Hello,

We equip police and fire search teams. We need a small four-rotor aircraft with guarded propellers and a removable glass breaker, to go into a building before people do. Crews will steer it through rooms and stairwells where there is no satellite fix. It will touch walls, search in the dark, and carry speech both ways. We expect to take 400 a year.

It has to pass through part-open windows and lie flat in our vehicle lockers, so it may be at most 460 mm wide and 110 mm high. Ready to fly, with the breaker on, it should weigh 1.6 kg. We plan on 20 minutes' flying from one charge, at an average of 290 W. With the breaker off, it should carry 0.45 kg in its place.

It must meet a wall at 1 m/s and fly on, and break an ordinary window pane by itself. The main camera must look from straight down to straight up. Conditions are -20 to 45 °C with splashing water (IP24).

Crews take the batteries on passenger aircraft, so each must stay under 100 Wh. Our vehicles have 12.6 V chargers for 10.8 V packs. A pack must change by hand, without tools. One button on the aircraft must cut all power, even if the software has hung.

The works cost should stay under €4,500. The builder is a small precision-engineering shop. It cannot work carbon-fibre laminate, and we will pay for one mould at most.

Regards,
Equipment purchasing

**Design reasoning**

**What the wall, the floor and the charge ask**

1. **Loads.** I size the structure for 1.83 kg, above the target. At 1 m/s that is 0.9 J. If guard and frame give about 5 mm, the peak is 2 × 0.9 / 0.0049 = 370 N. A hard landing at 9 g gives 160 N. I allow 100 N for a knock on the breaker. Under 100 Wh in 20 minutes leaves about 290 W.

**Rotors that fit the window**

2. **Four 150 mm propellers, motors 164 mm apart lengthways and 237 mm across.** Over the guard's post feet the width is 410 mm. Seven-inch propellers with the same gaps would need 466 mm, over the limit. Five-inch ones fit, but smaller discs raise the ideal hover power by 150/127, or 18 %.

3. **Direct-drive 2207 motors.** Each rotor lifts 4.3 N at 13,800 rpm and 0.047 N m, within 5 % of its share of 1.83 kg. The motor is rated at 0.06 N m and peaks at 0.1. At 18,400 rpm lift grows to 4.3 × (18.4/13.8)² = 7.6 N, or 30 N in all, for 0.084 N m. Two 684 bearings carry each shaft, and an O-ring preloads them.

**Keeping walls off the blades**

4. **One flat rail round each side.** A round cage as wide as the rotors would also be 410 mm high. The rail lies level with the blades, on four posts and two body lugs. The blades clear it by 4.7 mm, and its post eyes by 4.4 mm.

5. **7075 plate, 6 mm wide and 5 mm high.** Carbon laminate is ruled out. Between posts 117 mm apart, taken as a straight beam with built-in ends, a rail 4.5 mm wide would see 370 × 117 / 8 / 16.9 mm³ = 320 MPa. If the posts let it hinge, that doubles to 640, and 7075 yields near 500. At 6 mm, even hinged, stress is 370 × 117 / 4 / 30 mm³ = 360 MPa; 6061 yields near 276. Between the front and rear side posts, 164 mm apart, a door frame's edge could raise that to 506 MPa, just past yield, so the rail must grow wider there. Nylon is some forty times softer, so the 0.5 mm bend with built-in ends would become about 20 mm and reach the blades. If one front lug takes the whole blow, a bare post of the core frame behind it would see 370 × 15 / 27 mm³ = 210 MPa, and printed PA12 breaks near 48. So a rib 8 mm wide backs both front posts and crosses the deck between them. With the deck it is 9.4 mm high there: 370 × 15 / 118 mm³ = 47 MPa. But the chin screws' insert holes cut its underside, 3.5 mm wide and 6 mm deep: 370 × 15 / 76 mm³ = 73 MPa. The rib must grow wider, as moving the holes alone would leave almost nothing to spare.

6. **Separate 8 × 5 mm arms between two 2 mm centre plates.** A front leg landing with 80 N bends its arm to about 80 × 101 / 33 = 240 MPa. That leaves 6061 little margin, so 7075 again. A one-piece cross would need a 186 × 259 mm blank; four arms nest in less plate, which serves the cost aim. Two dowels and two bolts place each arm. V-shaped struts on the arms carry the posts. If one post takes the whole blow, its 4 × 5 mm strut bends to 370 × 24.5 / 16.7 mm³ = 540 MPa, so the struts need a larger section.

**A pack under 100 Wh in a 110 mm body**

7. **Six 21700 cells, three in series by two.** 10.8 V × 9 Ah = 97.2 Wh. A third parallel row would make 146 Wh. The pack's case is 69 mm high; on top of the centre plates, at 41.5 mm, it would reach 110 mm before any roof, and laid flat there it would take the boards' place. So it slides into the tail from behind, and its skids are the rear feet. A sprung latch holds it. Two spigots guide it onto a floating plug.

**Looking up, down and through glass**

8. **Camera head between two prongs.** The slot is open above and below, so the head turns to stops at ±95°. A gimbal motor of 0.005 N m drives it directly against 0.0014 N m of unbalance. The head's lead passes through a hollow pivot in a 688 bearing.

9. **A flywheel striker.** A spring punch needs a push of the order of 100 N. Full thrust leaves only √(30² − 18²) = 24 N sideways. Two carbide tips on a 45 mm steel disc, with a flywheel behind it, store about 65 J at 29,000 rpm, where the tips move at 74 m/s. Reaching that in 2 s takes about 0.021 N m of the motor's rated 0.025. At 2,700 rpm/V that speed needs 10.7 V, so a well-charged pack. The bracket is 5 mm 7075: 100 N × 61 mm / 42 mm³ = 150 MPa in bending, with about 50 MPa of shear from twist.

**One mould, and air through a wet hull**

10. **The main shell gets the only mould.** It is the largest cover, in PA6-GF30, drafted 0.7° inside. The cost aim and the tooling limit leave the other nylon pieces to PA12 powder printing, which needs no tools at 400 a year.

11. **Vented, draining hull.** The computer makes 8 W and the radio 5 W, and a sealed hull would hold that heat. A fan blows through the computer's heat sink and out between the prongs. A splash-proof blower cools the radio. Boards are to be varnished against splashes, which the model doesn't specify yet.

12. **Power and stop.** Two 10 AWG leads run from the plug in a slack bow to a four-channel controller of 45 A each, which limits the total to 87 A; the cells allow 90 A. A clamp keeps pull off the solder pads. Phase wires run under the arm covers. The tail button is wired to the battery's own board: held for a second, it opens the pack's switches with no processor involved. The striker's wheel would still run on, so a relay that closes without power must brake its motor through resistors, with a coil supply that the coasting motor can't keep alive. The relay, the resistors, that supply and their place on the breaker have to be worked out; the stopping time is to be tested.

**Making**

- Rails, arms, struts, centre plates and breaker bracket: routed from 7075 plate, anodised; flat shapes, with internal corners rounded for the cutter.
- Motor bases, bells, shafts, posts, camera pivot and flywheel: turned, with bearing seats held to size.
- Camera housing and plate, finned sensor sinks, accessory rail: milled 6061.
- Computer heat sink: sawn from finned 6063 extrusion.
- Striker disc: laser-cut 42CrMo4, brass-plated, tips brazed in.
- Cell strips: laser-cut copper. Side panes: laser-cut acrylic. Loudspeaker gasket: laser-cut foam. Latch spring: coiled from stainless wire.
- Main, battery and camera boards: made in FR4.
- Bought: propellers, wound stators, magnet rings, bearings, cells, controller, computer, radio, modem, cameras, lidars, fans, loudspeaker, antennas, fasteners.

**Assembly and service**

1. Melt inserts into the nylon; build motors, camera head, pack and breaker as units.
2. Bolt arms, centre plates and core frame together; add struts, motors, legs and arm covers.
3. Fit antenna jacks, radio, battery plug, controller and lead clamp, then fan, computer, heat sink and main board.
4. Close the belly. Lower the shell; fit nose and chin. The chin docks on its own plug.
5. Plug in the leads of shell, nose and hatch through the hatch opening, then close it. Two screws reopen it.
6. Fit antennas, posts, rails, propellers and breaker. Slide in the pack.

**Check against the brief**

- Width 460 mm: met, 410 mm. Height 110 mm: met, 97 mm.
- Mass 1.6 kg: missed. I estimate 1.83 kg, to be weighed; metal plate instead of laminate is the main cause. I see no cheap way to shed 0.23 kg, and the striker's brake, the new motors and the stronger rail, struts and rib will add to it: would you accept 1.83 kg plus what they add?
- 290 W and 20 minutes: missed. With the breaker on, the rotors take 4 × 0.047 × 1,445 / 0.8 = 340 W at 4.3 N each. 1.83 kg asks 4.5 N, so they take 340 × (4.5/4.3)^1.5 = 364 W, and the whole about 400 W. With 90 % of the charge used, that is 13 minutes. Twenty would allow only 262 W, which no cheap change reaches. Hover power grows as mass to the power 1.5, so each 0.1 kg that these changes add costs about a minute: would 13 minutes less that, and a spare pack, do?
- 0.45 kg payload: missed. It hangs 102 mm ahead of centre, so each front rotor lifts up to about 6.6 N at 0.072 N m, above the continuous rating. Expect short flights. Motors rated for 0.08 N m continuously, a tenth more to cover the mass that they, the brake and the stronger parts add, must replace these; their winding, height and added mass have to be worked out. They must be taller, not wider, to keep the front legs' screws in reach, so posts, rails and lugs must rise with the blades. That lengthens the lever on the rib behind the front lugs: 1 mm more gives 370 × 16 / 76 mm³ = 78 MPa at the insert holes, further past where printed PA12 breaks, so the rib must grow wider still. Full throttle gives a front rotor only 7.6 N, so control with the payload is to be tested too.
- Wall at 1 m/s: missed by the worst-case sums. The rail stays below yield on its 117 mm spans even if its posts let it hinge, but not on the 164 mm one. The printed core frame behind the front lugs may give first: by the sum its rib breaks if one lug takes the whole blow, and a strut yields if one post does. Rail, struts and rib must be strengthened, and then a load test must prove them. The 5 mm that guard and frame may give is also more than the blades' gap of 4.7 mm, or 4.4 mm at the post eyes. Only the guard's own share closes that gap, and the test must show that the blades stay clear.
- Breaking a pane: to be tested. Removable breaker: met, three screws and one plug.
- Camera from straight down to straight up: met, ±95°. With the breaker on, it and its bracket hide part of the wide picture downward.
- Steering without a satellite fix: tracking cameras and lidars fitted; to be tested.
- Search in the dark: thermal camera and lamps fitted; to be tested. Two-way speech: to be tested.
- IP24, and -20 to 45 °C: to be tested. I estimate the radio at 78 °C on a 45 °C day. The pack charges only between 0 and 45 °C: could crews warm it first in frost?
- Pack under 100 Wh: met, 97.2 Wh. To fly with passengers it must also pass the UN 38.3 tests, still to be done. 12.6 V charging: met.
- Pack change without tools: met by layout; the pull in gloves is to be tested.
- Stop button independent of software: missed while the striker spins. The button's wiring cuts off the pack without software, but the wheel runs on with up to 65 J until it has its brake.
- One mould and no carbon laminate: met. 400 a year: not shown; the shop's hours for each aircraft have to be worked out.
- €4,500: not costed; parts and labour must be priced before release. The single mould, the untooled printing and the nested plate parts serve it.

The model that follows doesn't yet have the striker's brake, the new motors or the stronger rail, struts and rib. I won't release it until the striker can be braked, the guard's mounting has passed its load test, and the new motors can carry the payload continuously.

design.py (build123d, millimetres) builds the pieces and their assembly, and ends with product, the parts list, where each made piece names the folder of its shop programs. Its other words: bodies: what moves as one, the first standing still; joins: how the copies of a body hold; joints: a tree, each at 0 in the pose drawn; after: joints that move first; stops: copies that meet at the end of a range; springs: their two ends; cables: drawn only; order: each copy with the way it comes from, and how far; show: about six seconds of the product at work; comes_out: pulls right out; carries: the load of its use; yearly: how many are made in a year; spec: the ratings, loads, sizes and flows of such a product; turn: leaves its place by turning; aside: pushed off its place meanwhile; drives: what moves each axis; tools: tool points with their payload; balances: it walks, flies, swims or balances. Part 1 of 5:

FILE: design.py
"""Indoor tactical quadcopter with glass breaker. x points aft, y to starboard, z up; the origin lies on the floor between the motors."""

import functools
import math

from build123d import *


# ---- Fastenings and general sizes
WALL = 1.6  # printed shells
SEAM, EDGE = 0.2, 0.3  # gap between shells, chamfer on turned pieces
BEARING_GRIP, PIN_GRIP, JOURNAL_PLAY, PIN_PLAY = 0.007, 0.02, 0.008, 0.03  # interference and slip fit of ball bearings and dowels
CLEAR = {1.6: 1.8, 2: 2.4, 2.2: 2.6, 2.5: 2.9, 3: 3.2}  # clearance hole by screw
WELL = {1.6: 3.6, 2: 4.8, 2.2: 5, 2.5: 5.4, 3: 6.4}  # room for its head
PILOT = {2.2: 1.7, 2.9: 2.3}  # thread-forming screws
TAP_DRILL = {1.6: 1.25, 2: 1.6, 2.5: 2.05, 3: 2.5}
INSERT_LENGTH = {1.6: 3, 2: 3, 2.5: 5, 3: 5}
WASHER = (2.7, 6, 0.5)  # ISO 7089 M2.5: bore, outside, thickness
UP, DOWN, FORE, AFT, PORT, STARBOARD = (0, 0, 1), (0, 0, -1), (-1, 0, 0), (1, 0, 0), (0, -1, 0), (0, 1, 0)

# ---- Frame and guards
MOTOR_X, MOTOR_Y = 82, 118.5
FRONT_ARM_ANGLE, REAR_ARM_ANGLE = 71, 141  # from each port motor toward the body
ARM_Z, ARM_T, ARM_W, PAD_D, SHAFT_HOLE = 34.5, 5, 8, 22, 6
ROOT_Y = (-26.5, -3)  # arm roots between the plates
FRONT_ROOT_X, REAR_ROOT_X = (-61.5, -43), (-42.6, -22)
FRONT_BOLTS, REAR_BOLTS = [(-56, -22), (-50, -9)], [(-30, -22), (-35, -9)]
FRONT_DOWELS, REAR_DOWELS, ARM_DOWEL = [(-47, -21), (-58, -8)], [(-38.5, -21), (-26.5, -8)], (3, 8)  # locate each arm in both plates
PLATE_X, PLATE_HALF, PLATE_T = (-62, -20), 28, 2
STRUT_Z, STRUT_T, STRUT_W = ARM_Z + ARM_T, 5, 4
MOTOR_Z = STRUT_Z + STRUT_T
GUARD_R, WAIST_R, RAIL_T, RAIL_EYE = 82.5, 100, 5, 6.6
RAIL_W = 6
POST_H, POST_D, POST_FOOT_D, POST_FOOT_H, POST_TAPER, POST_THREAD = 19.5, 5.8, 7.8, 6, 2.5, 8
RAIL_Z = MOTOR_Z + POST_H
RAIL_FRONT, RAIL_REAR, LUG_D, LUG_EAR, LUG_FLOOR = (-125, -41), (118, -35.5), 9, 7.2, 2.5
GUSSET_ROWS = [(49.5, (-123.5, -113), 38.5), (RAIL_Z - 0.3, (-130.5, -116), 43)]  # under each front lug: z, limits in x, half width
LEG_SCREW_X, LEG_CUP_D, LEG_CUP_H, LEG_EAR_H, LEG_BOSS_D = 16.5, 26, 4, 3.5, 6.4
LEG_ROWS = [(31, -1, -0.5, 25, 10), (23, 0.5, -2.5, 23.6, 8.4), (15, 2.2, -4.5, 22, 7.5), (8, 3.8, -6.2, 20.4, 6.8), (4, 4.8, -7, 18.6, 6), (1.4, 5.4, -7.3, 14.4, 4.4), (0, 5.8, -7.4, 8, 2.4)]  # z, x and y from the motor, chord, thickness
COVER_W, COVER_TOP, COVER_WALL, COVER_END, COVER_WEB_Y = 11.2, 45.5, 1.4, 21, -45
COVER_X, COVER_TABS, TAB_W, TAB_BOSS = (-63.8, 3.4), (25, 72), 6, 3.4
APRON_X, APRON_Z = (-61, -12.3), 48.8

# ---- Motor: a 2207 outrunner, heights from its seat
MOTOR_PCD, BASE_H, SCALLOP_R, SCALLOP_AT = 16, 4, 4.5, 12.5  # 16 mm M3 motor pattern
TUBE_D, TUBE_TOP, TUBE_STEP_D, TUBE_BORE = 10.96, 15, 12, 7.5
MOTOR_BEARING, BEARING_Z = (4, 5.6, 6, 9, 4), (1.5, 11)  # 684: bore, inner ring, outer ring's bore, outside, width
PRELOAD_CORD, PRELOAD_GAP = 1, 0.85  # an O-ring under the lower bearing preloads both with about 12 N
SHAFT_FOOT, LOWER_SEAT, UPPER_SEAT = BEARING_Z[0] - PRELOAD_GAP, (0, BEARING_Z[0] + MOTOR_BEARING[4]), (TUBE_TOP, BEARING_Z[1])
STATOR_D, STATOR_BORE, STATOR_Z, STATOR_H, SLOTS, MAGNETS = 22, 11, 7.5, 7, 12, 14
BELL_D, RING_BORE, RING_Z, SPIGOT_Z, SPIGOT_D = 28, 26, (5.5, 16.3), 14.7, 25.96
BELL_BORE, BELL_WEB_Z, BELL_RIM_Z, BELL_CONE_Z, BELL_TOP, BELL_HUB_D = 24, 16.8, 17.8, 18.6, 20, 13
WINDOWS, WINDOW_R, WINDOW_W, WINDOW_ARC = 6, 9.4, 3.6, 20
SHAFT_D, SHAFT_SEAT_D, SHAFT_STEP_D, SHAFT_COLLAR_D, SHAFT_STEP_H = 5, 5.03, 5.4, 7, 0.4  # M5 propeller shaft
SHAFT_NECK_D, SHAFT_THREAD_Z, SHAFT_TOP, SHAFT_TAP_DEPTH, SHAFT_DRILL_DEPTH = 4.96, 24, 34.5, 6, 8
PROP_HUB_D, PROP_HUB_H, BLADES = 13.5, 7, 3
BLADE_ROWS = [(5, 7, 35, 2.6), (14, 10.5, 36, 1.8), (27, 14.5, 27, 1.5), (42, 16, 19, 1.3), (57, 14, 14, 1.1), (69, 10, 12, 0.9), (74.8, 4, 11, 0.6)]  # radius, chord, pitch angle, thickness
PROP_PHASE = (39, 14, 14, 20)

# ---- Hull
CROWN, SHOULDER_R, BILGE_R, TAIL_R, TAIL_WALL = 1.5, 7, 8, 6, 2
DRAFT, SHELL_WALL, SKIRT_Z = 0.7, 1.4, 12  # the moulded shell's wall at its lowest edge
HULL_ROWS = [(-74, 34.5, 36, 92.8), (-38, 33.9, 25, 93.2), (-2, 33, 13.5, 93), (34, 32.1, 4, 91.8), (70, 31.3, 2.5, 89), (106, 30.8, 2.5, 84.8), (141, 30.4, 2.5, 79.5)]  # x, half width, bottom, top
NOSE_X, NOSE_Z, NOSE_HALF, NOSE_BILGE_R = -160, 48, 36, 4
NOSE_ROWS = [(NOSE_X, NOSE_HALF, 87, 4), (-136, NOSE_HALF, 89.3, 5), (-112, NOSE_HALF, 91.1, 6), (-88, 35.7, 92.3, 6.6), (-64, 34.35, 93, 7)]  # x, half width, top, shoulder radius
HATCH_X, NOSE_LAP_X, NOSE_LAP_Z, HATCH_Z, TAIL_X = HULL_ROWS[0][0], NOSE_ROWS[-1][0], 78, 85, HULL_ROWS[-1][0]
HATCH_EDGE = [(-3.5, 55), (-3.5, 27, 8), (-1.3, 19, 6), (-5.5, 8, 12)]
WING = [(HATCH_X, 28), (HATCH_X, 33), (-64, 49, 5), (-9, 49, 5), (-4, 33), (-4, 28)]
WING_CREST, WING_TOP, WING_FALL = [(HATCH_X, 27), (HATCH_X, 30), (-64, 44, 5), (-9, 44, 5), (-4, 28.5), (-4, 27)], 91.4, 5.5  # the hatch's roof runs out and down to each pod
CORBEL, CORBEL_Z = [(-73, 28), (-73, 33), (-68, 36.5, 5), (-8, 35.5, 5), (-5, 32), (-5, 28)], 79.5
CORBEL_R, CORBEL_POCKET_Z = 1, 81.8  # half the wall rounds a corbel's root, under it and in its pocket
SHUT_OFF, SHUT_OFF_FOOT = 5, 0.7  # under the hatch's seam the mould's halves meet on a step that leans so many degrees, its foot so far ahead of the seam
POD_FOOT, POD_CREST, POD_TOP, POD_BLEND = ((-65, -8), (33.5, 48.6)), ((-62, -13), (39, 46)), 96.8, 1.5
SKIRT_X, BAY_X, TAIL_EDGE_Z, BELLY_X = 3.6, 38.8, 58, -45
SKIRT_EDGE = [(59, 0), (70, 20, 30), (85, TAIL_EDGE_Z, 22)]
SKIRT_WINDOW = [(57, 59, 1.5), (74.5, 59, 1.5), (60.5, 17, 1), (57, 17, 1)]
FAIRING_Z, FAIRING_BLEND, BUTTON_D, BUTTON_PITCH = 87.5, 1, 10, 0.75
FAIRING_ROWS = [(88, 0.8), (96, 3.2), (107, 6.1), (119, 8.4), (130, 9.5), (137, 8.7)]  # x, radius
GRILLE_X, GRILLE_SIZE, GRILLE_PITCH = 18.5, (32, 40), 2.7
DISH_Z, DISH_SLOPE, DISH_FLARE = 91.3, 2, 22  # the grille lies in a shallow dish: its floor's height and fall, and the angle of its sides
ANTENNA_Y, ANTENNA_Z, ANTENNA_DROOP, ANTENNA_LENGTH, ANTENNA_D = 33.4, 54.6, 4.4, 113, 8
SOCKET_ROOT_D, SOCKET_D, SOCKET_TIP_D, SOCKET_LENGTH = 17, 14, 10.6, 34
JACK_D, JACK_PITCH, JACK_FLATS, JACK_NUT_T, JACK_WALL, JACK_TIP = 6.35, 0.706, 8, 1.7, (5.2, 7.2), 5.3  # SMA, 1/4-36; its wall on the core frame lies this deep under the skin
FORK = [(-165, 21.7), (-100, 18.2)]  # x, half width of the camera slot
CREASE_AT, CREASE_LEAN, CREASE_ANGLE = (-92, -35.8, 72), 14, 3.2  # where the prongs' flanks break toward the body
VENT_FOOT, VENT_LEAN, VENT_HALF, VENT_Z = (-117, 66), 28, 16.4, (68.5, 87.5)
CAP_EDGE = [(-152, 95), (-149, 73), (-125, 51), (-125, 30)]
CAP_RIB, HOOK_Z, HOOK_T, HOOK_LIFT, PRINT_PLAY = ((-151, -148.3), (84.2, 88)), 81.5, 2.4, 1.5, 0.3  # a cap hooks up behind a rib under the roof
SKID_ROOT, SKID_CREST, SKID_LEAN, SKID_T = (-147, -109), (-140, -118, 12), 42, 2.4
EYE_Y, EYE_Z, EYE_D, LIDAR_EYE_Z, LIDAR_EYE, CAP_FACE = 28.8, 75, 7, 56.5, (7.4, 11.4), 3

# ---- Finned sensor pods under the prongs
SENSOR_AT, SENSOR_YAW, SENSOR_DIP, SENSOR_ROLL = (-139.7, -44.2, 38.5), 50, 28, 12
SINK_R, SINK_SPAN, SINK_H, SINK_FIN_H, SINK_FIN_T, SINK_GAPS, SINK_GAP_R = 11, 14.5, 8, 2.5, 0.9, 10, 0.8
SINK_FIN_STEP, SINK_LAMP_D, SINK_LENS_D, SINK_SCREW_Y, SINK_SCREW_Z = 22.5, 9, 6, 7, 6
SINK_GROOVES, SINK_GROOVE_W, SINK_GROOVE_DEPTH = (0.9, 2.4, 3.9), 0.6, 1

# ---- Camera head; its own x points aft from the tilt axis
TILT_X, TILT_Z = -138, 66.5
HEAD_HALF, HEAD_CHAMFER, HEAD_X, HEAD_PLATE_T, HEAD_BACK_T = 16.5, 3.5, (-8, 10), 3, 2
HEAD_POCKET, HEAD_POCKET_R, HEAD_SCREW, HEAD_TAP_DEPTH, HEAD_DRILL_DEPTH = (27, 28), 6.5, (13.3, 12.9), 4.5, 6
LENS_Y, LENS_Z, LENS_D, IR_WINDOW, MODULE_D, MODULE_H = 7, 7.5, 11, (7, 8), 12.4, 4
HEAD_POST_D, HEAD_POST_TAP, HEAD_POST_DRILL, HEAD_BOARD, HEAD_BOARD_T = 5, 4, 5.2, (26, 27), 1
CAMERA_PINS, LAMP_PINS, PIN_ROW, PIN_LENGTH, PIN_ROOM = (4, 1.27, 0.4), (2, 2.54, 0.6), 4.2, 2, 0.3  # count, pitch and diameter; a row lies toward the head's top or bottom and passes the board
PIVOT_BEARING, PIVOT_BORE, PIVOT_SEAT_D, PIVOT_COLLAR_D, PIVOT_BEARING_Y = (8, 10.6, 11, 16, 5), 6.2, 8.03, 10, 22.5  # 688; the bore passes the lead's four-pole JST SH plug, 5 x 2.8
SLEEVE, SLEEVE_Y = (3, 3, 5.4), 29  # slit; grips the camera's lead behind the pivot, in a slot that passes the plug
TILT_STOP, STOP_PIN, STOP_R, STOP_COLLAR_Y = 95, (2, 6), 9, 17.3  # a dowel in the housing meets both ends of a collar on the bearing mount
GIMBAL_D, GIMBAL_H, GIMBAL_PIN, GIMBAL_SCREW_Z, MOUNT_HALF, MOUNT_Y = 16, 10.7, (1.5, 4.5), 4.8, 10, 33.6

# ---- Core frame and electronics
FLOOR_Z, FLOOR_T, FLOOR_HALF, CORE_Y, COVER_TAB_Y, BULKHEAD_X = STRUT_Z + PLATE_T, 2, 27, 29.7, 31.2, (34, BAY_X)
SIDE_TOP, BULKHEAD_TOP, TAIL_POST_Y = 60.4, 58, (24.5, 29.3)
DECK_X, DECK_Z, DECK_T, NOSE_PAD_Y, NOSE_GRIP, DECK_HOLE = (-112, -61.8), NOSE_Z + WALL, 2.2, 32.4, 1.5, ((-101, -84), (-12, 12))
DECK_FLANGE = [(DECK_X[0], 58), (-85, 70), (-58, 70), (-35.5, 61)]  # x, top
LUG_RIB_W, LUG_RIB_Y = 8, 20  # the rib behind the front lugs: its width, and where it rises beside the computer
ESC_X, ESC_Z, ESC_SIZE, ESC_HOLES, PCB_T = -24, 50, (56, 41), 30.5, 1.6  # 30.5 mm stack pattern
BOARD_X, BOARD_HALF, BOARD_Z, BOARD_HOLES = (-55, 30), 27, 61, [(-39, -23.6), (24, -23.6)]
COMPUTER_X, COMPUTER_Z, COMPUTER_SIZE, PAD_T, PAD_GAP = -93, 60, (40, 35), 1.5, 1.1
HEAT_SINK_Z, HEAT_SINK_X, HEAT_SINK_HALF, HEAT_SINK_BASE, HEAT_SINK_H = 66, (-114.7, -73), 24.5, 2.5, 21
HEAT_FINS, HEAT_FIN_T, HEAT_FIN_PITCH, HEAT_SINK_HOLES = 12, 1, 2.75, [(-106, -21), (-79, -21)]
FAN_X, FAN_Z, FAN_SIZE, FAN_T, FAN_HOLES = -64, 76, 25, 7, 20
RADIO_X, RADIO_Z, RADIO_SIZE, MODEM_X, MODEM_Z, MODEM_SIZE = 13, 34, (40, 34), -33, 86, (42, 30)
SPEAKER_SIZE, SPEAKER_R, SPEAKER_Z, SPEAKER_T, GASKET_T, GASKET_GAP, CRADLE_Z = (37, 45), 8, 84, 2, 3, 2, 75
RADIO_H, RADIO_SINK = 10, (25, 30, 8)
BLOWER_AT, BLOWER_SLOPE, BLOWER_SIZE, BLOWER_T, BLOWER_EYE, BLOWER_HOLES = (-18.3, 0, 21.2), 18, 30, 6, 19, [(-12, 12), (12, -12)]  # lies on the belly's slope and blows aft
BLOWER_SEAT_T, DUCT_T, DUCT_PLAY, INLET_SLOTS, INLET_W, INLET_PITCH, OUTLET_X = 2, 1.2, 0.4, 5, 2.6, 3.9, (18, 23, 28, 33)
# All sockets are on the main board's top: those of nose, chin, shell and hatch under the hatch's opening, those of the units below along its aft edge
TOP_SOCKETS = {"port prong": (-50.5, -19), "tilt": (-50.5, -9), "fan": (-50.5, -1.5), "head": (-50.5, 6.5), "starboard prong": (-50.5, 18), "chin": (-44.7, -17), "ports": (-44.5, 0), "computer": (-44.5, 16),
               "modem": (-17, -22.5), "speaker": (-8, -22.5), "button": (-8, 22.5), "blower": (18.5, -11.5), "radio": (25.5, -13.5), "controller": (25.5, 0), "pack": (25.5, 14)}
DOCKING_X, DOCKING_SIZE, DOCKING_Z, EFUSE = -94, (8, 20), (44, 55), ((-84, -66), (-5, 5), 4)  # plug and socket between chin and deck; the accessory's switch behind them
PLUG_Z, PLUG_BODY, PLUG_NOSE, PLUG_PINS, PLUG_PIN_D, SOCKET_TAIL_D, KEY_PINS = 51, (21, 10.4), (18.6, 8), 11, 4.5, 4.9, (2, 3.8)  # XT90 with two signal pins: their pitch, and height above the others
PLUG_MOUTH, PLUG_FLANGE, PLUG_FLANGE_T, PLUG_SCREW_Y, PLUG_FLOAT, PLUG_LEAD_IN = 37.5, (38, 12), 4, 16, 0.7, 0.7
GROMMET, PLUG_SPACER_D, ABUTMENT_T = (6.8, 2, 8, 0.5), 4, 4  # the plug floats on spacers in two grommets (neck and flange, across and long), its flange between the bulkhead and two abutments
LEAD_ARCH_Z, LEAD_BOW, LEAD_SQUEEZE, ESC_PAD = 55.5, 6, 0.3, 5  # its leads arch and bow over the controller, pass a clamp and end on pads at the front edge
CLAMP_W, CLAMP_FOOT, CLAMP_H = 5.6, 3.5, 6.4

# ---- Lidar housing and accessory rail
CHIN_X, CHIN_HALF, CHIN_Z, CHIN_KNEE_Z, PANE_X, PANE_Z, PANE_T = (-111, -67), 24, 25.5, 32, (-101, -76), (34, 46), 1
LIDAR_X, LIDAR_SIZE, LIDAR_LENS_Y, LIDAR_LENS_D = -79, (17, 30, 15), 7, 9
MIC_Y, MIC_Z, MIC_D, MIC_H, JACK_Z, JACK_SIZE = 11.5, 42, 6, 2.7, 35.8, (10, 5)
DOCK_X, DOCK_HALF, DOCK_T, DOCK_WELL, DOCK_SUNK = (-116, -89), 14.5, 5, 2, 1.5  # keyed in the chin's floor
DOCK_BOLTS, DOCK_TAPS = [(-106, -10), (-106, 10), (-94, -10), (-94, 10)], [(-112, -7), (-112, 7), (-94, 0)]

# ---- Battery: six 21700 cells, 3S2P
CELL_D, CELL_LENGTH, CELL_PITCH, CELL_X, BATTERY_Z, CELL_STOP_Y, CELL_STOP_D = 21.5, 70, 22, 50, 37.5, 18.6, 4
BATTERY_X, CASE_X, BATTERY_SIZE, BATTERY_R = (39, 135), (43, 123), (48, 68.6), 12
SCOOP_X, SCOOP_R, SCOOP_DEPTH, RIDGE_Z, RIDGE_Y, CASE_SCREW_Y = (52, 116), 9, 3.4, (62, 64.5), 26.1, 19.3
GUIDE_X, GUIDE_HALF, CATCH_X, FLARE_X, FLARE, BAFFLE = (44, 136), 27.8, (131.8, 138), 124, 3.6, ((76, 80), 46)
RIDGE_NOSE, SPIGOTS, PACK_SPIGOT_D, SPIGOT_LENGTH, SPIGOT_PLAY = (46, 54), [(-6.5, 40.3), (6.5, 40.3)], 5, 12, 0.4  # lead the pack onto its plug and carry its front
STRIP_T, STRIP_W, STRIP_HOLE, STRIP_TAB, INSULATOR_T = 0.3, 10, 7.4, 11.5, 0.8
CELL_CAP, SPACER_SIZE, SPACER_BORE, PACK_LEAD_D = (11, 0.4), 17, 7.6, 4.6
PROBE_D, PROBE_LENGTH, PROBE_PADS, PROBE_PITCH = 2.4, 8, (-3.7, 44.4), 2  # a thermistor halfway along a middle cell; where its two wires meet the board
BMS_X, BMS_SIZE, BMS_HOLES = 45, (30, 58), [(-11, 13), (-11, 42)]
PACK_PADS = {"plus": (7.5, 61.5), "minus": (0, 26.5), "first tap": (12, 24), "second tap": (0, 44.4)}  # where the strips' leads meet the board
LATCH_X, LATCH_HALF, LATCH_Z, LATCH_TRAVEL, THUMB_Z, THUMB_OUT, CATCH_Z = (123.25, 131), 7, (48, 75.3), 4.2, (50, 55), 6.5, 72.4
SPRING_D, SPRING_WIRE, SPRING_Z, SPRING_FITTED, SPRING_FREE = 5, 0.5, 36, 15, 20

# ---- Glass breaker; its own z points to starboard from the motor's seat
BREAKER_X, BREAKER_Y, BREAKER_Z = -182, -50, 34
GUARD_SIZE, GUARD_FLAT, GUARD_CORNER_R, GUARD_BORE, GUARD_Z = (27.5, 31.5), 18.5, 11, 51.4, (15, 29)
LID_Z, BOSS_D, BOSS_ROOT_D, BOSS_FLOOR, BOSS_WELL, BREAKER_PCD, RIM_SCREWS = 12, 23.5, 29, 2, 1.8, 12, [(-2, 28.3), (-2, -28.3)]
STRIKE_SLOT, BREAKER_RIBS, BOSS_BLEND = (11.8, 51), (95, 265, 10), 2.5
BREAKER_MOTOR_D, BREAKER_MOTOR_H, DRIVE_PIN_D, DRIVE_PIN_R = 19.5, 15, 2.5, 5.4  # 1507 outrunner
FLYWHEEL_D, FLYWHEEL_H, FLYWHEEL_RIM_H, FLYWHEEL_BORE, FLYWHEEL_WEB, FLYWHEEL_HUB_D = 43, 7, 6, 39, 1.2, 16
DISC_D, DISC_T, DISC_HOLE_D, DISC_HOLE_R, TIP_R, TIP_W, TIP_ROOT_R, TIP_ROOT_W = 45, 2, 9, 14, 24.5, 3, 18, 4
SHANK_END = BREAKER_MOTOR_H + FLYWHEEL_H + DISC_T - 0.4  # the ground shank centres flywheel and striker; the thread begins beyond it
BAR_X, BAR_Y, BAR_Z, BAR_SKIRT, BAR_NUT_Z, BAR_SCREWS = (-174, -155), (-50, -38), (22, 32), 3, 26, [(-167.5, -42.4), (-159.5, -42.4)]
BEAM_FROM, BEAM_TO, BEAM_W, BRACKET_T, BRACKET_HALF = (-154.5, -42.5), (-112, -6), 10, 5, 11
BREAKER_ESC = ((19, 41), (-3.5, 3.5), (0, 4.6))  # potted, on the beam, which cools it
NUT_ROOM, BREAKER_STUD, BREAKER_LEAD = (11.5, 31.8), 7, (-47.6, 28.3)  # the striker's lock nut; y and z of the motor's wires


# ---- Places
def mirrored(points):
    """Each port point, followed by its twin to starboard."""
    return [q for p in points for q in (p, (p[0], -p[1], *p[2:]))]


def seats(out, points):
    """Planes under screw heads; their z points away from the work."""
    return [Plane(origin=p, z_dir=out) for p in points]


def flank_seats(y, spots):
    """Seats on both flanks at (x, z)."""
    return [Plane(origin=(x, side * y, z), z_dir=(0, side, 0)) for x, z in spots for side in (-1, 1)]


def level(points, z):
    return [(x, y, z) for x, y in points]


def polar(radius, angle, centre=(0, 0)):
    return (centre[0] + radius * math.cos(math.radians(angle)), centre[1] + radius * math.sin(math.radians(angle)))


def both(half):
    return (-half, half)


def lean(height):
    """How far a drafted wall leans over this height."""
    return height * math.tan(math.radians(DRAFT))


def sunk(seat, depth):
    return seat.offset(-depth).location


def pin_row(pins, port):
    """A head module's pins, from its axis."""
    count, pitch, _ = pins
    return [((k - (count - 1) / 2) * pitch, math.copysign(PIN_ROW, port[1])) for k in range(count)]


def sensor_plane(side):
    """The back of a finned sink; its x runs from the lens to the lamp."""
    out = Vector(FORE).rotate(Axis.Y, -SENSOR_DIP).rotate(Axis.Z, SENSOR_YAW)
    along = Vector(PORT).rotate(Axis.Z, SENSOR_YAW).rotate(Axis((0, 0, 0), out), -SENSOR_ROLL)
    origin, along, out = (Vector(v.X, -side * v.Y, v.Z) for v in (Vector(SENSOR_AT) - out * SINK_H, along, out))
    return Plane(origin=origin, x_dir=along, z_dir=out)


FRONT_MOTOR, REAR_MOTOR = (-MOTOR_X, -MOTOR_Y), (MOTOR_X, -MOTOR_Y)
ARMS = [(FRONT_MOTOR, FRONT_ARM_ANGLE), (REAR_MOTOR, REAR_ARM_ANGLE)]
MOTORS = [Location((x, -side * y, MOTOR_Z), -side * angle) for (x, y), angle in ARMS for side in (-1, 1)]
PORT_POSTS = [polar(GUARD_R, 180, FRONT_MOTOR), polar(GUARD_R, 270, FRONT_MOTOR), polar(GUARD_R, 270, REAR_MOTOR), polar(GUARD_R, 0, REAR_MOTOR)]
POSTS = mirrored(PORT_POSTS)
MOTOR_HOLES = [polar(MOTOR_PCD / 2, 45 + 90 * k) for k in range(4)]
CELLS = [(y, BATTERY_Z + row * CELL_PITCH) for row in (-1, 0, 1) for y in both(CELL_PITCH / 2)]
VALLEYS = [BATTERY_Z + z for z in both(CELL_PITCH / 2)]
PROBE = Plane(origin=(CELL_X + (CELL_LENGTH - PROBE_LENGTH) / 2, *polar((CELL_D + PROBE_D) / 2, 45, CELLS[2])), z_dir=AFT)
SENSORS = [sensor_plane(side) for side in (-1, 1)]
ANTENNAS = [Plane(origin=(0, side * ANTENNA_Y, ANTENNA_Z), x_dir=AFT, z_dir=Vector(0, side, 0).rotate(Axis.X, -side * ANTENNA_DROOP)) for side in (-1, 1)]
BUTTON = Plane(origin=(FAIRING_ROWS[-1][0], 0, FAIRING_Z), z_dir=AFT)
HEAD_FACE = Plane(origin=(TILT_X + HEAD_X[0], 0, TILT_Z), x_dir=PORT, z_dir=FORE)
BREAKER = Plane(origin=(BREAKER_X, BREAKER_Y, BREAKER_Z), x_dir=AFT, z_dir=STARBOARD)
BEAM_ANGLE = math.degrees(math.atan2(BEAM_TO[1] - BEAM_FROM[1], BEAM_TO[0] - BEAM_FROM[0]))
BEAM = Location((*BEAM_FROM, BAR_Z[0]), BEAM_ANGLE)
BMS = Plane(origin=(BMS_X + PCB_T, 0, BATTERY_Z), x_dir=PORT, z_dir=FORE)
BLOWER = Plane(Location(BLOWER_AT, (0, BLOWER_SLOPE, 0)))
DISH = Plane(Location((GRILLE_X, 0, DISH_Z), (0, DISH_SLOPE, 0)))
SLOT_HALF = (FORK[0][1] + FORK[1][1]) / 2
DOCK_Z = CHIN_Z + DOCK_SUNK - DOCK_T

FRAME_SCREWS = seats(DOWN, level(mirrored(FRONT_BOLTS + REAR_BOLTS), ARM_Z - PLATE_T))
MOTOR_SCREWS = [Plane(origin=(m * Pos(x, y, ARM_Z - MOTOR_Z)).position, z_dir=DOWN) for m in MOTORS for x, y in MOTOR_HOLES]
LEG_SCREWS = seats(UP, level(mirrored([(x - MOTOR_X, -MOTOR_Y) for x in both(LEG_SCREW_X)]), MOTOR_Z))
RAIL_SCREWS = seats(UP, level(POSTS, RAIL_Z + RAIL_T))
STRUT_SCREWS = seats(DOWN, level(POSTS, STRUT_Z))
FRONT_LUG_SCREWS = seats(UP, level(mirrored([RAIL_FRONT]), RAIL_Z + RAIL_T))
REAR_LUG_SCREWS = seats(DOWN, level(mirrored([RAIL_REAR]), RAIL_Z))
TAB_SCREWS = [Plane(origin=(x, -side * y, ARM_Z - 1.1), z_dir=(u, -side * v, 0))
              for side in (-1, 1) for (motor, angle), turn in zip(ARMS, (-90, 90)) for far in COVER_TABS
              for x, y in [polar(COVER_W / 2 - 0.4, angle + turn, polar(far, angle, motor))] for u, v in [polar(1, angle + turn)]]
SHELL_SCREWS = flank_seats(CORE_Y + 3, [(-56, 53.2), (-39, 53.2)])
NOSE_SCREWS = flank_seats(NOSE_PAD_Y + NOSE_GRIP, [(-105, 66.5), (-87.5, 54)])
MOUNT_SCREWS = flank_seats(MOUNT_Y + 2, [(TILT_X, TILT_Z)])
TAIL_SCREWS = flank_seats(TAIL_POST_Y[1] + 2, [(40, 81)])
SPEAKER_SCREWS = seats(DOWN, mirrored([(x, -26, SPEAKER_Z - 2) for x in (10, 28)]))
LUG_NUTS = seats(UP, level(mirrored([RAIL_REAR]), RAIL_Z + RAIL_T + LUG_FLOOR))
GUIDE_SCREWS = seats(DOWN, mirrored([(62, -21.5, 77.4), (102, -21.5, CATCH_Z)]))
HATCH_SCREWS = seats(UP, level(mirrored([(-70.5, -25.5)]), 91.9))
CAP_SCREWS = seats(DOWN, level(mirrored([(-120.5, -25.5)]), NOSE_Z - 2))
BELLY_SCREWS = seats(DOWN, level(mirrored([(-12, -22.5), (28, -22.5)]), 24))
CHIN_SCREWS = seats(DOWN, level(mirrored([(-106.5, -19.5), (-71.5, -19.5)]), DECK_Z - 3))
LIDAR_SCREWS = flank_seats(LIDAR_SIZE[1] / 2 + 7, [(LIDAR_X, 30.5)])
DOCK_SCREWS = seats(DOWN, level(DOCK_BOLTS, DOCK_Z + DOCK_WELL))
BRACKET_SCREWS = seats(DOWN, level(DOCK_TAPS, DOCK_Z - BRACKET_T))
ESC_SCREWS = seats(UP, level(mirrored([(ESC_X + x, -ESC_HOLES / 2) for x in both(ESC_HOLES / 2)]), ESC_Z + PCB_T))
CLAMP_SCREWS = [seat.offset(CLAMP_FOOT) for seat in ESC_SCREWS[:2]]
BOARD_SCREWS = seats(UP, level(mirrored(BOARD_HOLES), BOARD_Z + PCB_T))
COMPUTER_SCREWS = seats(UP, level(mirrored([(COMPUTER_X + x, -14.5) for x in both(16.5)]), COMPUTER_Z + PCB_T))
HEAT_SINK_SCREWS = seats(UP, level(mirrored(HEAT_SINK_HOLES), HEAT_SINK_Z + HEAT_SINK_BASE))
FAN_SCREWS = seats(FORE, [(FAN_X - FAN_T, y, FAN_Z - FAN_HOLES / 2) for y in both(FAN_HOLES / 2)])
RADIO_SCREWS = seats(DOWN, level(mirrored([(RADIO_X + x, -14) for x in both(16.5)]), RADIO_Z - PCB_T))
BLOWER_SCREWS = [Plane(origin=BLOWER.from_local_coords((x, y, -BLOWER_SEAT_T)), z_dir=-BLOWER.z_dir) for x, y in BLOWER_HOLES]
MODEM_SCREWS = seats(DOWN, level([(MODEM_X + x, 0) for x in both(18)], MODEM_Z - PCB_T))
PLUG_SCREWS = seats(AFT, [(BULKHEAD_X[0] + GROMMET[1] + GROMMET[3] + WASHER[2], y, PLUG_Z) for y in both(PLUG_SCREW_Y)])
PACK_SPIGOTS = seats(AFT, [(BAY_X, y, z) for y, z in SPIGOTS])
FRONT_CAP_SCREWS = seats(FORE, [(CASE_X[0] - 2, y, z) for z in VALLEYS for y in both(CASE_SCREW_Y)])
REAR_CAP_SCREWS = seats(AFT, [(CASE_X[1] + 2, y, z) for z in VALLEYS for y in both(CASE_SCREW_Y)])
BMS_POSTS = seats(FORE, [(BMS_X, side * y, z) for y, z in BMS_HOLES for side in (1, -1)])
SINK_SCREWS = [Plane(s.location * Pos(0, y, SINK_SCREW_Z)) for s in SENSORS for y in both(SINK_SCREW_Y)]
HEAD_HOLES = [(y, z) for y in both(HEAD_SCREW[0]) for z in both(HEAD_SCREW[1])]
ROUND_PORTS, IR_PORT = [(LENS_Y, LENS_Z), (-LENS_Y, LENS_Z), (-LENS_Y, -LENS_Z)], (LENS_Y, -LENS_Z)
MODULE_PINS = {"Main camera": (CAMERA_PINS, ROUND_PORTS[0]), "Thermal camera": (CAMERA_PINS, ROUND_PORTS[2]), "White lamp": (LAMP_PINS, ROUND_PORTS[1]), "Infrared lamp": (LAMP_PINS, IR_PORT)}
PIVOT_Y = (HEAD_POCKET[0] / 2, HEAD_HALF, PIVOT_BEARING_Y, PIVOT_BEARING_Y + PIVOT_BEARING[4] - 0.5)
PIVOT_WAYS = {-1: GIMBAL_D + 1.4, 1: 2 * MOUNT_HALF + 0.6}
GIMBAL_Y = -HEAD_HALF - GIMBAL_H
GIMBAL_SCREWS = seats(PORT, [(TILT_X, GIMBAL_Y - 3.5, TILT_Z + z) for z in both(GIMBAL_SCREW_Z)])
BOSS_HOLES = [polar(BREAKER_PCD / 2, 90 * k) for k in range(4)]
DRIVE_PINS = [(0, y) for y in both(DRIVE_PIN_R)]
BOSS_SEATS = seats(DOWN, level(BOSS_HOLES, -BOSS_FLOOR))
RIM_SEATS = seats(DOWN, level(RIM_SCREWS, LID_Z + 1))
BAR_SEATS = seats(DOWN, level(BAR_SCREWS, BAR_Z[0] - BRACKET_T))


# ---- Features that the pieces share
CUT, KEEP = Mode.SUBTRACT, Mode.INTERSECT
FAR = 200


def outline(corners, plane=Plane.XY):
    """A polygon; a corner's third number is its radius."""
    with BuildSketch(plane) as sketch:
        with BuildLine():
            FilletPolyline([c[:2] for c in corners], radius=[c[2] if len(c) > 2 else 0 for c in corners], close=True)
        make_face()
    return sketch.sketch


def rounded(us, vs, radius, plane=Plane.XY):
    with BuildSketch(plane) as sketch, Locations((sum(us) / 2, sum(vs) / 2)):
        RectangleRounded(us[1] - us[0], vs[1] - vs[0], radius)
    return sketch.sketch


def centred(size, radius, plane=Plane.XY):
    return rounded(both(size[0] / 2), both(size[1] / 2), radius, plane)


def block(xs, ys, zs, mode=Mode.ADD, pair=False):
    """A box between these limits; pair adds its twin on the other side."""
    middle = [sum(v) / 2 for v in (xs, ys, zs)]
    with Locations(*(mirrored([tuple(middle)]) if pair else [tuple(middle)])):
        Box(*(abs(v[1] - v[0]) for v in (xs, ys, zs)), mode=mode)


def pegs(places, d, start, end, mode=Mode.ADD):
    """A cylinder at each seat, from one depth under it to another."""
    with Locations(*[sunk(p, (start + end) / 2) for p in places]):
        Cylinder(d / 2, abs(end - start), mode=mode)


def disc(d, z0, z1, mode=Mode.ADD, at=((0, 0),)):
    pegs(seats(UP, level(at, 0)), d, -z0, -z1, mode)


def screw_holes(places, size, grip, well=0):
    pegs(places, CLEAR[size], -1, grip + 0.5, CUT)
    if well:
        pegs(places, WELL[size], -well, 0, CUT)


def insert_holes(places, size, grip):
    pegs(places, size + 1, grip, grip + INSERT_LENGTH[size] + 1, CUT)


def pilot_holes(places, size, grip, length):
    pegs(places, PILOT[size], grip, length + 0.6, CUT)


def across(corners, ys=both(FAR), mode=Mode.ADD):
    """A side profile in (x, z), extruded between two y."""
    extrude(outline(corners, Plane.XZ.offset(-max(ys))), abs(ys[1] - ys[0]), dir=PORT, mode=mode)


def upright(corners, zs, mode=Mode.ADD):
    """A plan in (x, y), extruded between two z."""
    extrude(outline(corners, Plane.XY.offset(zs[0])), zs[1] - zs[0], dir=UP, mode=mode)


def turned(profile, mode=Mode.ADD):
    """A half section in (radius, z), revolved about z."""
    revolve(outline(profile, Plane.XZ), Axis.Z, mode=mode)


def inside_corners(sketch):
    """The sharp re-entrant corners of a sketch's outer edge."""
    face = sketch.face()
    solid = lambda v: sum(face.is_inside((*polar(0.05, 10 * k + 3, (v.X, v.Y)), 0)) for k in range(36))
    return ShapeList(v for v in sketch.vertices() if solid(v) > 19)


def other_hand(part):
    with BuildPart() as twin:
        add(part)
        mirror(about=Plane.XZ, mode=Mode.REPLACE)
    return twin.part


def make_guard_rail():
    waist = (0, -MOTOR_Y - math.sqrt((GUARD_R + WAIST_R) ** 2 - MOTOR_X ** 2))
    dip = math.degrees(math.acos(MOTOR_X / (GUARD_R + WAIST_R)))

    def tangent(motor, end, hand):
        way = Vector(end) - Vector(motor)
        return polar(GUARD_R, math.degrees(math.atan2(way.Y, way.X) + hand * math.acos(GUARD_R / way.length)), motor)

    with BuildPart() as rail:
        with BuildSketch() as plan:
            with BuildLine():
                front = Line(RAIL_FRONT, tangent(FRONT_MOTOR, RAIL_FRONT, 1))
                lobe = ThreePointArc(front @ 1, PORT_POSTS[0], polar(GUARD_R, -dip, FRONT_MOTOR))
                bay = ThreePointArc(lobe @ 1, polar(WAIST_R, 90, waist), polar(GUARD_R, 180 + dip, REAR_MOTOR))
                lobe = ThreePointArc(bay @ 1, PORT_POSTS[2], tangent(REAR_MOTOR, RAIL_REAR, -1))
                Line(lobe @ 1, RAIL_REAR)
                offset(amount=RAIL_W / 2)
            make_face()
            with Locations(RAIL_FRONT, RAIL_REAR, *PORT_POSTS):
                Circle(RAIL_EYE / 2)
            fillet(inside_corners(plan), 4)
        extrude(amount=RAIL_T)
        disc(CLEAR[3], 0, RAIL_T, CUT, [RAIL_FRONT, RAIL_REAR, *PORT_POSTS])
    return rail.part


def motor_holes(angle, thickness):
    disc(CLEAR[3], 0, thickness, CUT, [polar(MOTOR_PCD / 2, angle + 45 + 90 * k) for k in range(4)])
    disc(SHAFT_HOLE, 0, thickness, CUT)


def strut(legs, arm_angle, ears):
    tips = [polar(GUARD_R, angle) for angle in legs]
    with BuildPart() as part:
        with BuildSketch() as plan:
            Circle(PAD_D / 2)
            for angle in legs:
                Rectangle(GUARD_R, STRUT_W, rotation=angle, align=(Align.MIN, Align.CENTER))
            with Locations(*tips):
                Circle(POST_FOOT_D / 2)
            if ears:
                SlotCenterToCenter(2 * LEG_SCREW_X, LEG_BOSS_D)
            fillet(inside_corners(plan), 3)
        extrude(amount=STRUT_T)
        motor_holes(arm_angle, STRUT_T)
        disc(CLEAR[3], 0, STRUT_T, CUT, tips)
        if ears:
            disc(CLEAR[2], 0, STRUT_T, CUT, [(x, 0) for x in both(LEG_SCREW_X)])
    return part.part


def make_front_strut():
    return strut((180, 270), FRONT_ARM_ANGLE, ears=True)


def make_rear_strut():
    return strut((270, 0), REAR_ARM_ANGLE, ears=False)


def arm(motor, angle, root_x, bolts, dowels, heel=0):
    """Built about its motor's axis."""
    (x0, x1), (y0, y1) = [x - motor[0] for x in root_x], [y - motor[1] for y in ROOT_Y]
    length = (y0 + ARM_W / 2) / math.sin(math.radians(angle))
    with BuildPart() as part:
        with BuildSketch() as plan:
            Circle(PAD_D / 2)
            Rectangle(length, ARM_W, rotation=angle, align=(Align.MIN, Align.CENTER))
            add(outline([(x0, y0, 1.5), (x1, y0 - heel, 1), (x1, y1, 1.5), (x0, y1, 1.5)]))
            fillet(inside_corners(plan).sort_by_distance((0, 0))[:2], 8)
            fillet(inside_corners(plan), 2)
        extrude(amount=ARM_T)
        motor_holes(angle, ARM_T)
        disc(CLEAR[3], 0, ARM_T, CUT, [(x - motor[0], y - motor[1]) for x, y in bolts])
        disc(ARM_DOWEL[0] - PIN_GRIP, 0, ARM_T, CUT, [(x - motor[0], y - motor[1]) for x, y in dowels])
    return part.part


def make_front_arm():
    return arm(FRONT_MOTOR, FRONT_ARM_ANGLE, FRONT_ROOT_X, FRONT_BOLTS, FRONT_DOWELS)


def make_rear_arm():
    return arm(REAR_MOTOR, REAR_ARM_ANGLE, REAR_ROOT_X, REAR_BOLTS, REAR_DOWELS, heel=4.5)


def make_centre_plate():
    with BuildPart() as plate:
        extrude(rounded(PLATE_X, both(PLATE_HALF), 4), PLATE_T)
        disc(CLEAR[3], 0, PLATE_T, CUT, mirrored(FRONT_BOLTS + REAR_BOLTS))
        disc(ARM_DOWEL[0] + PIN_PLAY, 0, PLATE_T, CUT, mirrored(FRONT_DOWELS + REAR_DOWELS))
    return plate.part


def post_profile():
    foot, stem = POST_FOOT_D / 2, POST_D / 2
    return [(stem - EDGE, POST_H), (stem, POST_H - EDGE), (stem, POST_FOOT_H + POST_TAPER), (foot, POST_FOOT_H), (foot, EDGE), (foot - EDGE, 0)]


def make_guard_post():
    with BuildPart() as post:
        turned([(0, POST_H), *post_profile(), (0, 0)])
        disc(TAP_DRILL[3], 0, POST_H, CUT)
        disc(3, 0, POST_THREAD, CUT)
        disc(3, POST_H - POST_THREAD, POST_H, CUT)
    return post.part


def make_port_leg():
    """Built about the front motor's axis."""
    ears = [(x, 0) for x in both(LEG_SCREW_X)]
    with BuildPart() as leg:
        loft([rounded((x - chord / 2, x + chord / 2), (y - t / 2, y + t / 2), 0.45 * t, Plane.XY.offset(z)) for z, x, y, chord, t in LEG_ROWS])
        disc(LEG_CUP_D, ARM_Z - LEG_CUP_H, ARM_Z)
        extrude(centred((2 * LEG_SCREW_X + LEG_BOSS_D - 0.4, LEG_BOSS_D - 0.4), 2.9, Plane.XY.offset(ARM_Z)), -LEG_EAR_H)
        disc(LEG_BOSS_D, ARM_Z - LEG_EAR_H, STRUT_Z, at=ears)
        disc(WELL[3], ARM_Z - 2, ARM_Z, CUT, [polar(MOTOR_PCD / 2, FRONT_ARM_ANGLE + 45 + 90 * k) for k in range(4)])  # wells for the motor screws' heads; the cup bears on the arm between them
        insert_holes(seats(UP, level(ears, STRUT_Z)), 2, 0.0)
        disc(CLEAR[2], ARM_Z - 1, STRUT_Z, CUT, ears)
    return leg.part


def make_starboard_leg():
    return other_hand(make_port_leg())


def cover_plan(width, end, inset):
    """Both port arms with the web between them."""
    def edge(motor, angle, hand, y=None):
        start = polar(width / 2, angle + 90 * hand, polar(end, angle, motor))
        return start if y is None else (start[0] + (y - start[1]) / math.tan(math.radians(angle)), y)

    front, rear = ARMS
    web, wall, inner = COVER_WEB_Y + inset, -33.4 + inset, -CORE_Y + inset
    return [edge(*front, 1), edge(*front, -1), (*edge(*front, -1, web), 9 + inset), (*edge(*rear, 1, web), 26 + inset), edge(*rear, 1), edge(*rear, -1),
            (*edge(*rear, -1, wall), 3 + inset), (COVER_X[1] - inset, wall), (COVER_X[1] - inset, inner), (COVER_X[0] + inset, inner), (COVER_X[0] + inset, wall), (*edge(*front, 1, wall), 3.4)]

@functools.cache
def make_port_arm_cover():
    tabs, rise = TAB_SCREWS[:4], APRON_Z - COVER_TOP
    with BuildPart() as cover:
        upright(cover_plan(COVER_W, COVER_END, 0), (ARM_Z, COVER_TOP))
        fillet([e for e in cover.edges().group_by(Axis.Z)[-1] if e.center().Y < -33.3 and abs(e.length - COVER_W) > 0.01], 3)
        # the apron that flares into the flank
        loft([rounded(APRON_X, (-43.5, -FLOOR_HALF), 1, Plane.XY.offset(COVER_TOP - 0.6)), rounded((APRON_X[0] + 1, APRON_X[1] - 0.6), (-37.3, -FLOOR_HALF), 1, Plane.XY.offset(COVER_TOP + rise / 3)),
              rounded((APRON_X[0] + 1.5, APRON_X[1] - 1), (-34.2, -FLOOR_HALF), 1, Plane.XY.offset(APRON_Z))])
        block(both(FAR), (-CORE_Y, 0), both(FAR), CUT)
        block((APRON_X[0], -34), (-COVER_TAB_Y, -CORE_Y), (APRON_Z - 1.5, 57.5))
        block((COVER_X[0], APRON_X[0] + 3), (-33.4, -CORE_Y), (ARM_Z + 4, APRON_Z))
        pegs(tabs, TAB_W, -0.4, COVER_W - 0.4 + TAB_BOSS)
        upright(cover_plan(COVER_W - 2 * COVER_WALL, COVER_END - 1, COVER_WALL), (ARM_Z - TAB_W, COVER_TOP - COVER_WALL - 0.4), CUT)
        extrude(outline([(-39, 42), (-33.5, APRON_Z - 1.6), (-28, APRON_Z - 1.6), (-28, 42)], Plane.YZ.offset(-55)), 40.5, dir=AFT, mode=CUT)  # way for the phase wires
        for motor, angle in ARMS:  # ribs that stand on the arm, either side of the wires
            with Locations(*[Location((*polar(side, angle + 90, polar(far, angle, motor)), STRUT_Z), angle) for far in COVER_TABS for side in both(ARM_W / 2 - 0.2)]):
                Box(TAB_W, 1.4, 4.6, align=(Align.CENTER, Align.CENTER, Align.MIN))
        pegs(tabs, CLEAR[2.2], -1, 2, CUT)
        pegs(tabs, WELL[2.2], -1, 0, CUT)
        pegs(tabs, PILOT[2.2], 2, COVER_W + TAB_BOSS, CUT)
        screw_holes(SHELL_SCREWS[::2], 2, 3)
    return cover.part


def make_starboard_arm_cover():
    return other_hand(make_port_arm_cover())


# ---- Motor
def base_profile():
    pad, tube = PAD_D / 2, TUBE_D / 2
    return [(tube - EDGE, TUBE_TOP), (tube, TUBE_TOP - EDGE), (tube, STATOR_Z), (TUBE_STEP_D / 2, STATOR_Z), (TUBE_STEP_D / 2, BASE_H), (pad, BASE_H), (pad, EDGE), (pad - EDGE, 0)]


def bearing_seat(mouth, shoulder):
    seat = (MOTOR_BEARING[3] - BEARING_GRIP) / 2
    return [(seat + EDGE, mouth), (seat, mouth + math.copysign(EDGE, shoulder - mouth)), (seat, shoulder), (TUBE_BORE / 2, shoulder)]


def make_motor_base():
    with BuildPart() as base:
        turned([*base_profile(), *bearing_seat(*LOWER_SEAT), *bearing_seat(*UPPER_SEAT)[::-1]])
        disc(3, 0, BASE_H, CUT, MOTOR_HOLES)
        disc(2 * SCALLOP_R, 0, BASE_H, CUT, [polar(SCALLOP_AT, 90 * k) for k in range(4)])
    return base.part


def bell_profile():
    spigot, rim, hub = SPIGOT_D / 2, BELL_D / 2, BELL_HUB_D / 2
    return [(spigot - EDGE, SPIGOT_Z), (spigot, SPIGOT_Z + EDGE), (spigot, RING_Z[1]), (rim, RING_Z[1]), (rim, BELL_RIM_Z - EDGE), (rim - EDGE, BELL_RIM_Z), (hub, BELL_CONE_Z), (hub, BELL_TOP)]


def make_motor_bell():
    with BuildPart() as bell:
        turned([*bell_profile(), (SHAFT_D / 2, BELL_TOP), (SHAFT_D / 2, BELL_WEB_Z + EDGE), (SHAFT_D / 2 + EDGE, BELL_WEB_Z), (BELL_BORE / 2, BELL_WEB_Z), (BELL_BORE / 2, SPIGOT_Z)])
        with BuildSketch(Plane.XY.offset(BELL_WEB_Z)):
            with BuildLine(mode=Mode.PRIVATE):
                path = CenterArc((0, 0), WINDOW_R, -WINDOW_ARC / 2, WINDOW_ARC)
            with PolarLocations(0, WINDOWS):
                SlotArc(path, WINDOW_W)
        extrude(amount=BELL_TOP - BELL_WEB_Z, mode=CUT)
    return bell.part


def journal_profile():
    journal, step = (MOTOR_BEARING[0] - JOURNAL_PLAY) / 2, TUBE_TOP + SHAFT_STEP_H
    return [(journal - EDGE, SHAFT_FOOT), (journal, SHAFT_FOOT + EDGE), (journal, TUBE_TOP), (SHAFT_STEP_D / 2, TUBE_TOP), (SHAFT_STEP_D / 2, step), (SHAFT_COLLAR_D / 2, step), (SHAFT_COLLAR_D / 2, BELL_WEB_Z)]


def stud_profile(neck_d=SHAFT_NECK_D):
    return [(SHAFT_D / 2 - 2 * EDGE, SHAFT_TOP), (SHAFT_D / 2, SHAFT_TOP - 2 * EDGE), (SHAFT_D / 2, SHAFT_THREAD_Z + EDGE), (neck_d / 2, SHAFT_THREAD_Z), (neck_d / 2, BELL_TOP),
            (SHAFT_SEAT_D / 2, BELL_TOP - EDGE), (SHAFT_SEAT_D / 2, BELL_WEB_Z)]


def make_motor_shaft():
    with BuildPart() as shaft:
        turned([(0, SHAFT_FOOT), *journal_profile(), *stud_profile()[::-1], (0, SHAFT_TOP)])
        disc(TAP_DRILL[2.5], SHAFT_FOOT, SHAFT_FOOT + SHAFT_DRILL_DEPTH, CUT)
        disc(2.5, SHAFT_FOOT, SHAFT_FOOT + SHAFT_TAP_DEPTH, CUT)
    return shaft.part


def make_stator_core():
    with BuildPart() as core:
        with BuildSketch(Plane.XY.offset(STATOR_Z)):
            Circle(STATOR_D / 2)
            Circle(STATOR_D / 2 - 0.7, mode=CUT)
            with PolarLocations(STATOR_D / 2, SLOTS, 180 / SLOTS):
                Rectangle(3, 1.4, mode=CUT)
            with PolarLocations(8.4, SLOTS):
                Rectangle(4.6, 1.6)
            Circle(6.7)
            Circle(STATOR_BORE / 2, mode=CUT)
        extrude(amount=STATOR_H)
    return core.part


def make_stator_winding():
    with BuildPart() as winding:
        with PolarLocations(8.5, SLOTS), Locations((0, 0, STATOR_Z + STATOR_H / 2)):
            Box(3.2, 3.4, STATOR_H + 3)
            Box(3.2, 1.6, STATOR_H, mode=CUT)
        turned([(7.4, STATOR_Z - 2), (9.8, STATOR_Z - 2), (9.8, STATOR_Z - 1.4), (7.4, STATOR_Z - 1.4)])
    return winding.part


def make_magnet_ring():
    with BuildPart() as ring:
        disc(BELL_D, *RING_Z)
        disc(RING_BORE, *RING_Z, CUT)
        with PolarLocations(12.25, MAGNETS), Locations((0, 0, STATOR_Z + STATOR_H / 2)):
            Box(2, 4.2, STATOR_H)
    return ring.part


@functools.cache
def make_propeller_ccw():
    with BuildPart() as blade:
        for radius, chord, angle, thickness in BLADE_ROWS:
            with BuildSketch(Plane.YZ.offset(radius)), Locations(Location((0, PROP_HUB_H / 2), angle)):
                Ellipse(chord / 2, thickness / 2)
        loft()
    with BuildPart() as propeller:
        disc(PROP_HUB_D, 0, PROP_HUB_H)
        with PolarLocations(0, BLADES):
            add(blade.part)
        disc(SHAFT_D, 0, PROP_HUB_H, CUT)
    return propeller.part


def make_propeller_cw():
    return other_hand(make_propeller_ccw())


# ---- Hull: a moulded main shell and powder-bed printed nylon covers, built in the aircraft's frame
def hull_section(x, half, bottom, top, shoulder, bilge, inset):
    half, bottom, top = half - inset, bottom + inset, top - inset
    with BuildSketch(Plane.YZ.offset(x)) as section:
        with BuildLine():
            Polyline((-half, top - CROWN), (-half, bottom), (half, bottom), (half, top - CROWN))
            ThreePointArc((half, top - CROWN), (0, top), (-half, top - CROWN))
        make_face()
        fillet(section.vertices().group_by(Axis.Y)[-1], shoulder - inset)
        fillet(section.vertices().group_by(Axis.Y)[0], bilge - inset)
    return section.sketch


@functools.cache
def hull(inset=0):
    """The body's skin, or the room that lies inset within it."""
    with BuildPart() as skin:
        loft([hull_section(*row, SHOULDER_R, BILGE_R, inset) for row in HULL_ROWS])
        if not inset:
            fillet(skin.faces().sort_by(Axis.X)[-1].edges(), TAIL_R)
    return skin.part


@functools.cache
def nose(inset=0):
    """The forked nose's skin, or the room that lies inset within it."""
    foot_x, foot_z = VENT_FOOT[0] + inset * 1.15, VENT_FOOT[1]
    with BuildPart() as slot:
        upright([(x, side * (half + inset)) for side, rows in ((1, FORK), (-1, FORK[::-1])) for x, half in rows], (30, 100))
        across([(-FAR, 30), (foot_x, 30), (foot_x, foot_z), (foot_x + 34 * math.tan(math.radians(VENT_LEAN)), foot_z + 34), (-FAR, foot_z + 34)], mode=KEEP)
    with BuildPart() as skin:
        loft([hull_section(x, half, NOSE_Z, top, shoulder, NOSE_BILGE_R, inset) for x, half, top, shoulder in NOSE_ROWS])
        add(slot.part, mode=CUT)
    return skin.part


def hatch_plan(gap):
    edge = [(x + gap, *rest) for x, *rest in HATCH_EDGE]
    return [(HATCH_X - 1, 55), *edge, *[(x, -y, *r) for x, y, *r in edge[::-1]], (HATCH_X - 1, -55)]


def fairing_section(x, radius):
    """An arch over the power button's axis; its legs are drafted"""
    foot, leg = radius + lean(15), FAIRING_Z - 15
    with BuildSketch(Plane.YZ.offset(x)) as section:
        with BuildLine():
            Polyline((-radius, FAIRING_Z), (-foot, leg), (foot, leg), (radius, FAIRING_Z))
            ThreePointArc((radius, FAIRING_Z), (0, FAIRING_Z + radius), (-radius, FAIRING_Z))
        make_face()
    return section.sketch


def grille_holes():
    """Staggered holes by diameter: smaller toward the rim."""
    half_x, half_y = GRILLE_SIZE[0] / 2, GRILLE_SIZE[1] / 2
    spots = [(i * GRILLE_PITCH * 0.87, (j + i % 2 / 2) * GRILLE_PITCH) for i in range(-7, 8) for j in range(-8, 8)]
    fullness = lambda x, y: abs(x / half_x) ** 3 + abs(y / half_y) ** 3
    return {d: [(GRILLE_X + x, y) for x, y in spots if inner <= fullness(x, y) < outer] for d, inner, outer in ((1.6, 0, 0.45), (1.1, 0.45, 1))}


def speaker_outline(z, inset=0):
    return rounded([GRILLE_X + x for x in both(SPEAKER_SIZE[0] / 2 - inset)], both(SPEAKER_SIZE[1] / 2 - inset), SPEAKER_R - inset, Plane.XY.offset(z))


def room_section(x, half, top):
    top -= WALL
    (low, foot), (high, shoulder) = [(half - SHELL_WALL - lean(z - SKIRT_Z), z) for z in (0, top - CROWN)]
    with BuildSketch(Plane.YZ.offset(x)) as section:
        with BuildLine():
            Polyline((-high, shoulder), (-low, foot), (low, foot), (high, shoulder))
            ThreePointArc((high, shoulder), (0, top), (-high, shoulder))
        make_face()
        fillet(section.vertices().group_by(Axis.Y)[-1], SHOULDER_R - 2)
    return section.sketch


def wall_pad(x, width, z0, y, at_z):
    """A drafted pad up each flank's inside, whose face passes through y at that height."""
    for side in (-1, 1):
        extrude(rounded([x + v for v in both(width / 2)], sorted((side * (y + lean(at_z - z0)), side * 40)), 0.3, Plane.XY.offset(z0)), 100 - z0, taper=-DRAFT, mode=CUT)


@functools.cache
def shell_room():
    """The main shell's inside, drafted toward its open bottom, less its pads, ribs and bosses."""
    seat_z, tail = SPEAKER_Z + SPEAKER_T + GASKET_GAP, TAIL_X - TAIL_WALL
    with BuildPart() as tunnel:  # for the power button
        loft([fairing_section(x, radius - 2) for x, radius in FAIRING_ROWS[1:]])
        start, end = FAIRING_ROWS[1][0] + 0.1, BUTTON.origin.X - 3.6
        across([(start, 70), (end, 70), (end - lean(30), 100), (start + lean(30), 100)], mode=KEEP)
    with BuildPart() as ring:  # the loudspeaker's seat
        extrude(speaker_outline(seat_z), 8, taper=-DRAFT)
        extrude(speaker_outline(seat_z, 1.6), 8, taper=DRAFT, mode=CUT)
        extrude(centred([side - 1.6 for side in SPEAKER_SIZE], SPEAKER_R - 0.8, DISH.offset(-WALL)), 4)
    with BuildPart() as room:
        loft([room_section(x, half, top) for x, half, _, top in HULL_ROWS])
        across([(tail + lean(75), 0), (FAR, 0), (FAR, 100), (tail - lean(25), 100)], mode=CUT)
        fillet(room.faces().sort_by(Axis.X)[-1].edges().sort_by(Axis.Z)[1:], TAIL_R - TAIL_WALL)
        add(tunnel.part)
        add(ring.part, mode=CUT)
        for seat in SHELL_SCREWS[::2]:
            wall_pad(seat.origin.X, 8, APRON_Z, COVER_TAB_Y, seat.origin.Z + 2)
        wall_pad(TAIL_SCREWS[0].origin.X, 7, CRADLE_Z, TAIL_POST_Y[1], TAIL_SCREWS[0].origin.Z + 2)
        block((-2, 4), (24.7, 26.3), (seat_z + 0.6, 95), CUT, pair=True)
        block((HATCH_X - 1, HATCH_X + 7), (22, 40), (HATCH_Z - 2.5, 100), CUT, pair=True)
        extrude(outline(hatch_plan(SEAM - SHUT_OFF_FOOT), Plane.XY.offset(HATCH_Z)), 15, dir=Vector(UP).rotate(Axis.Y, SHUT_OFF), mode=CUT)
        with Locations(*[sunk(seat, 2) for seat in GUIDE_SCREWS]):
            Cone(2.9, 2.9 + lean(12), 12, rotation=(180, 0, 0), align=(Align.CENTER, Align.CENTER, Align.MIN), mode=CUT)
        pegs(GUIDE_SCREWS, PILOT[2.9], 1, 10.1)
        with Locations(*[sunk(seat, 2) for seat in SPEAKER_SCREWS]):
            Cone(2.3, 2.3 + lean(8), 8, rotation=(180, 0, 0), align=(Align.CENTER, Align.CENTER, Align.MIN), mode=CUT)
        pegs(SPEAKER_SCREWS, PILOT[2.2], 1, 7.1)
    return room.part
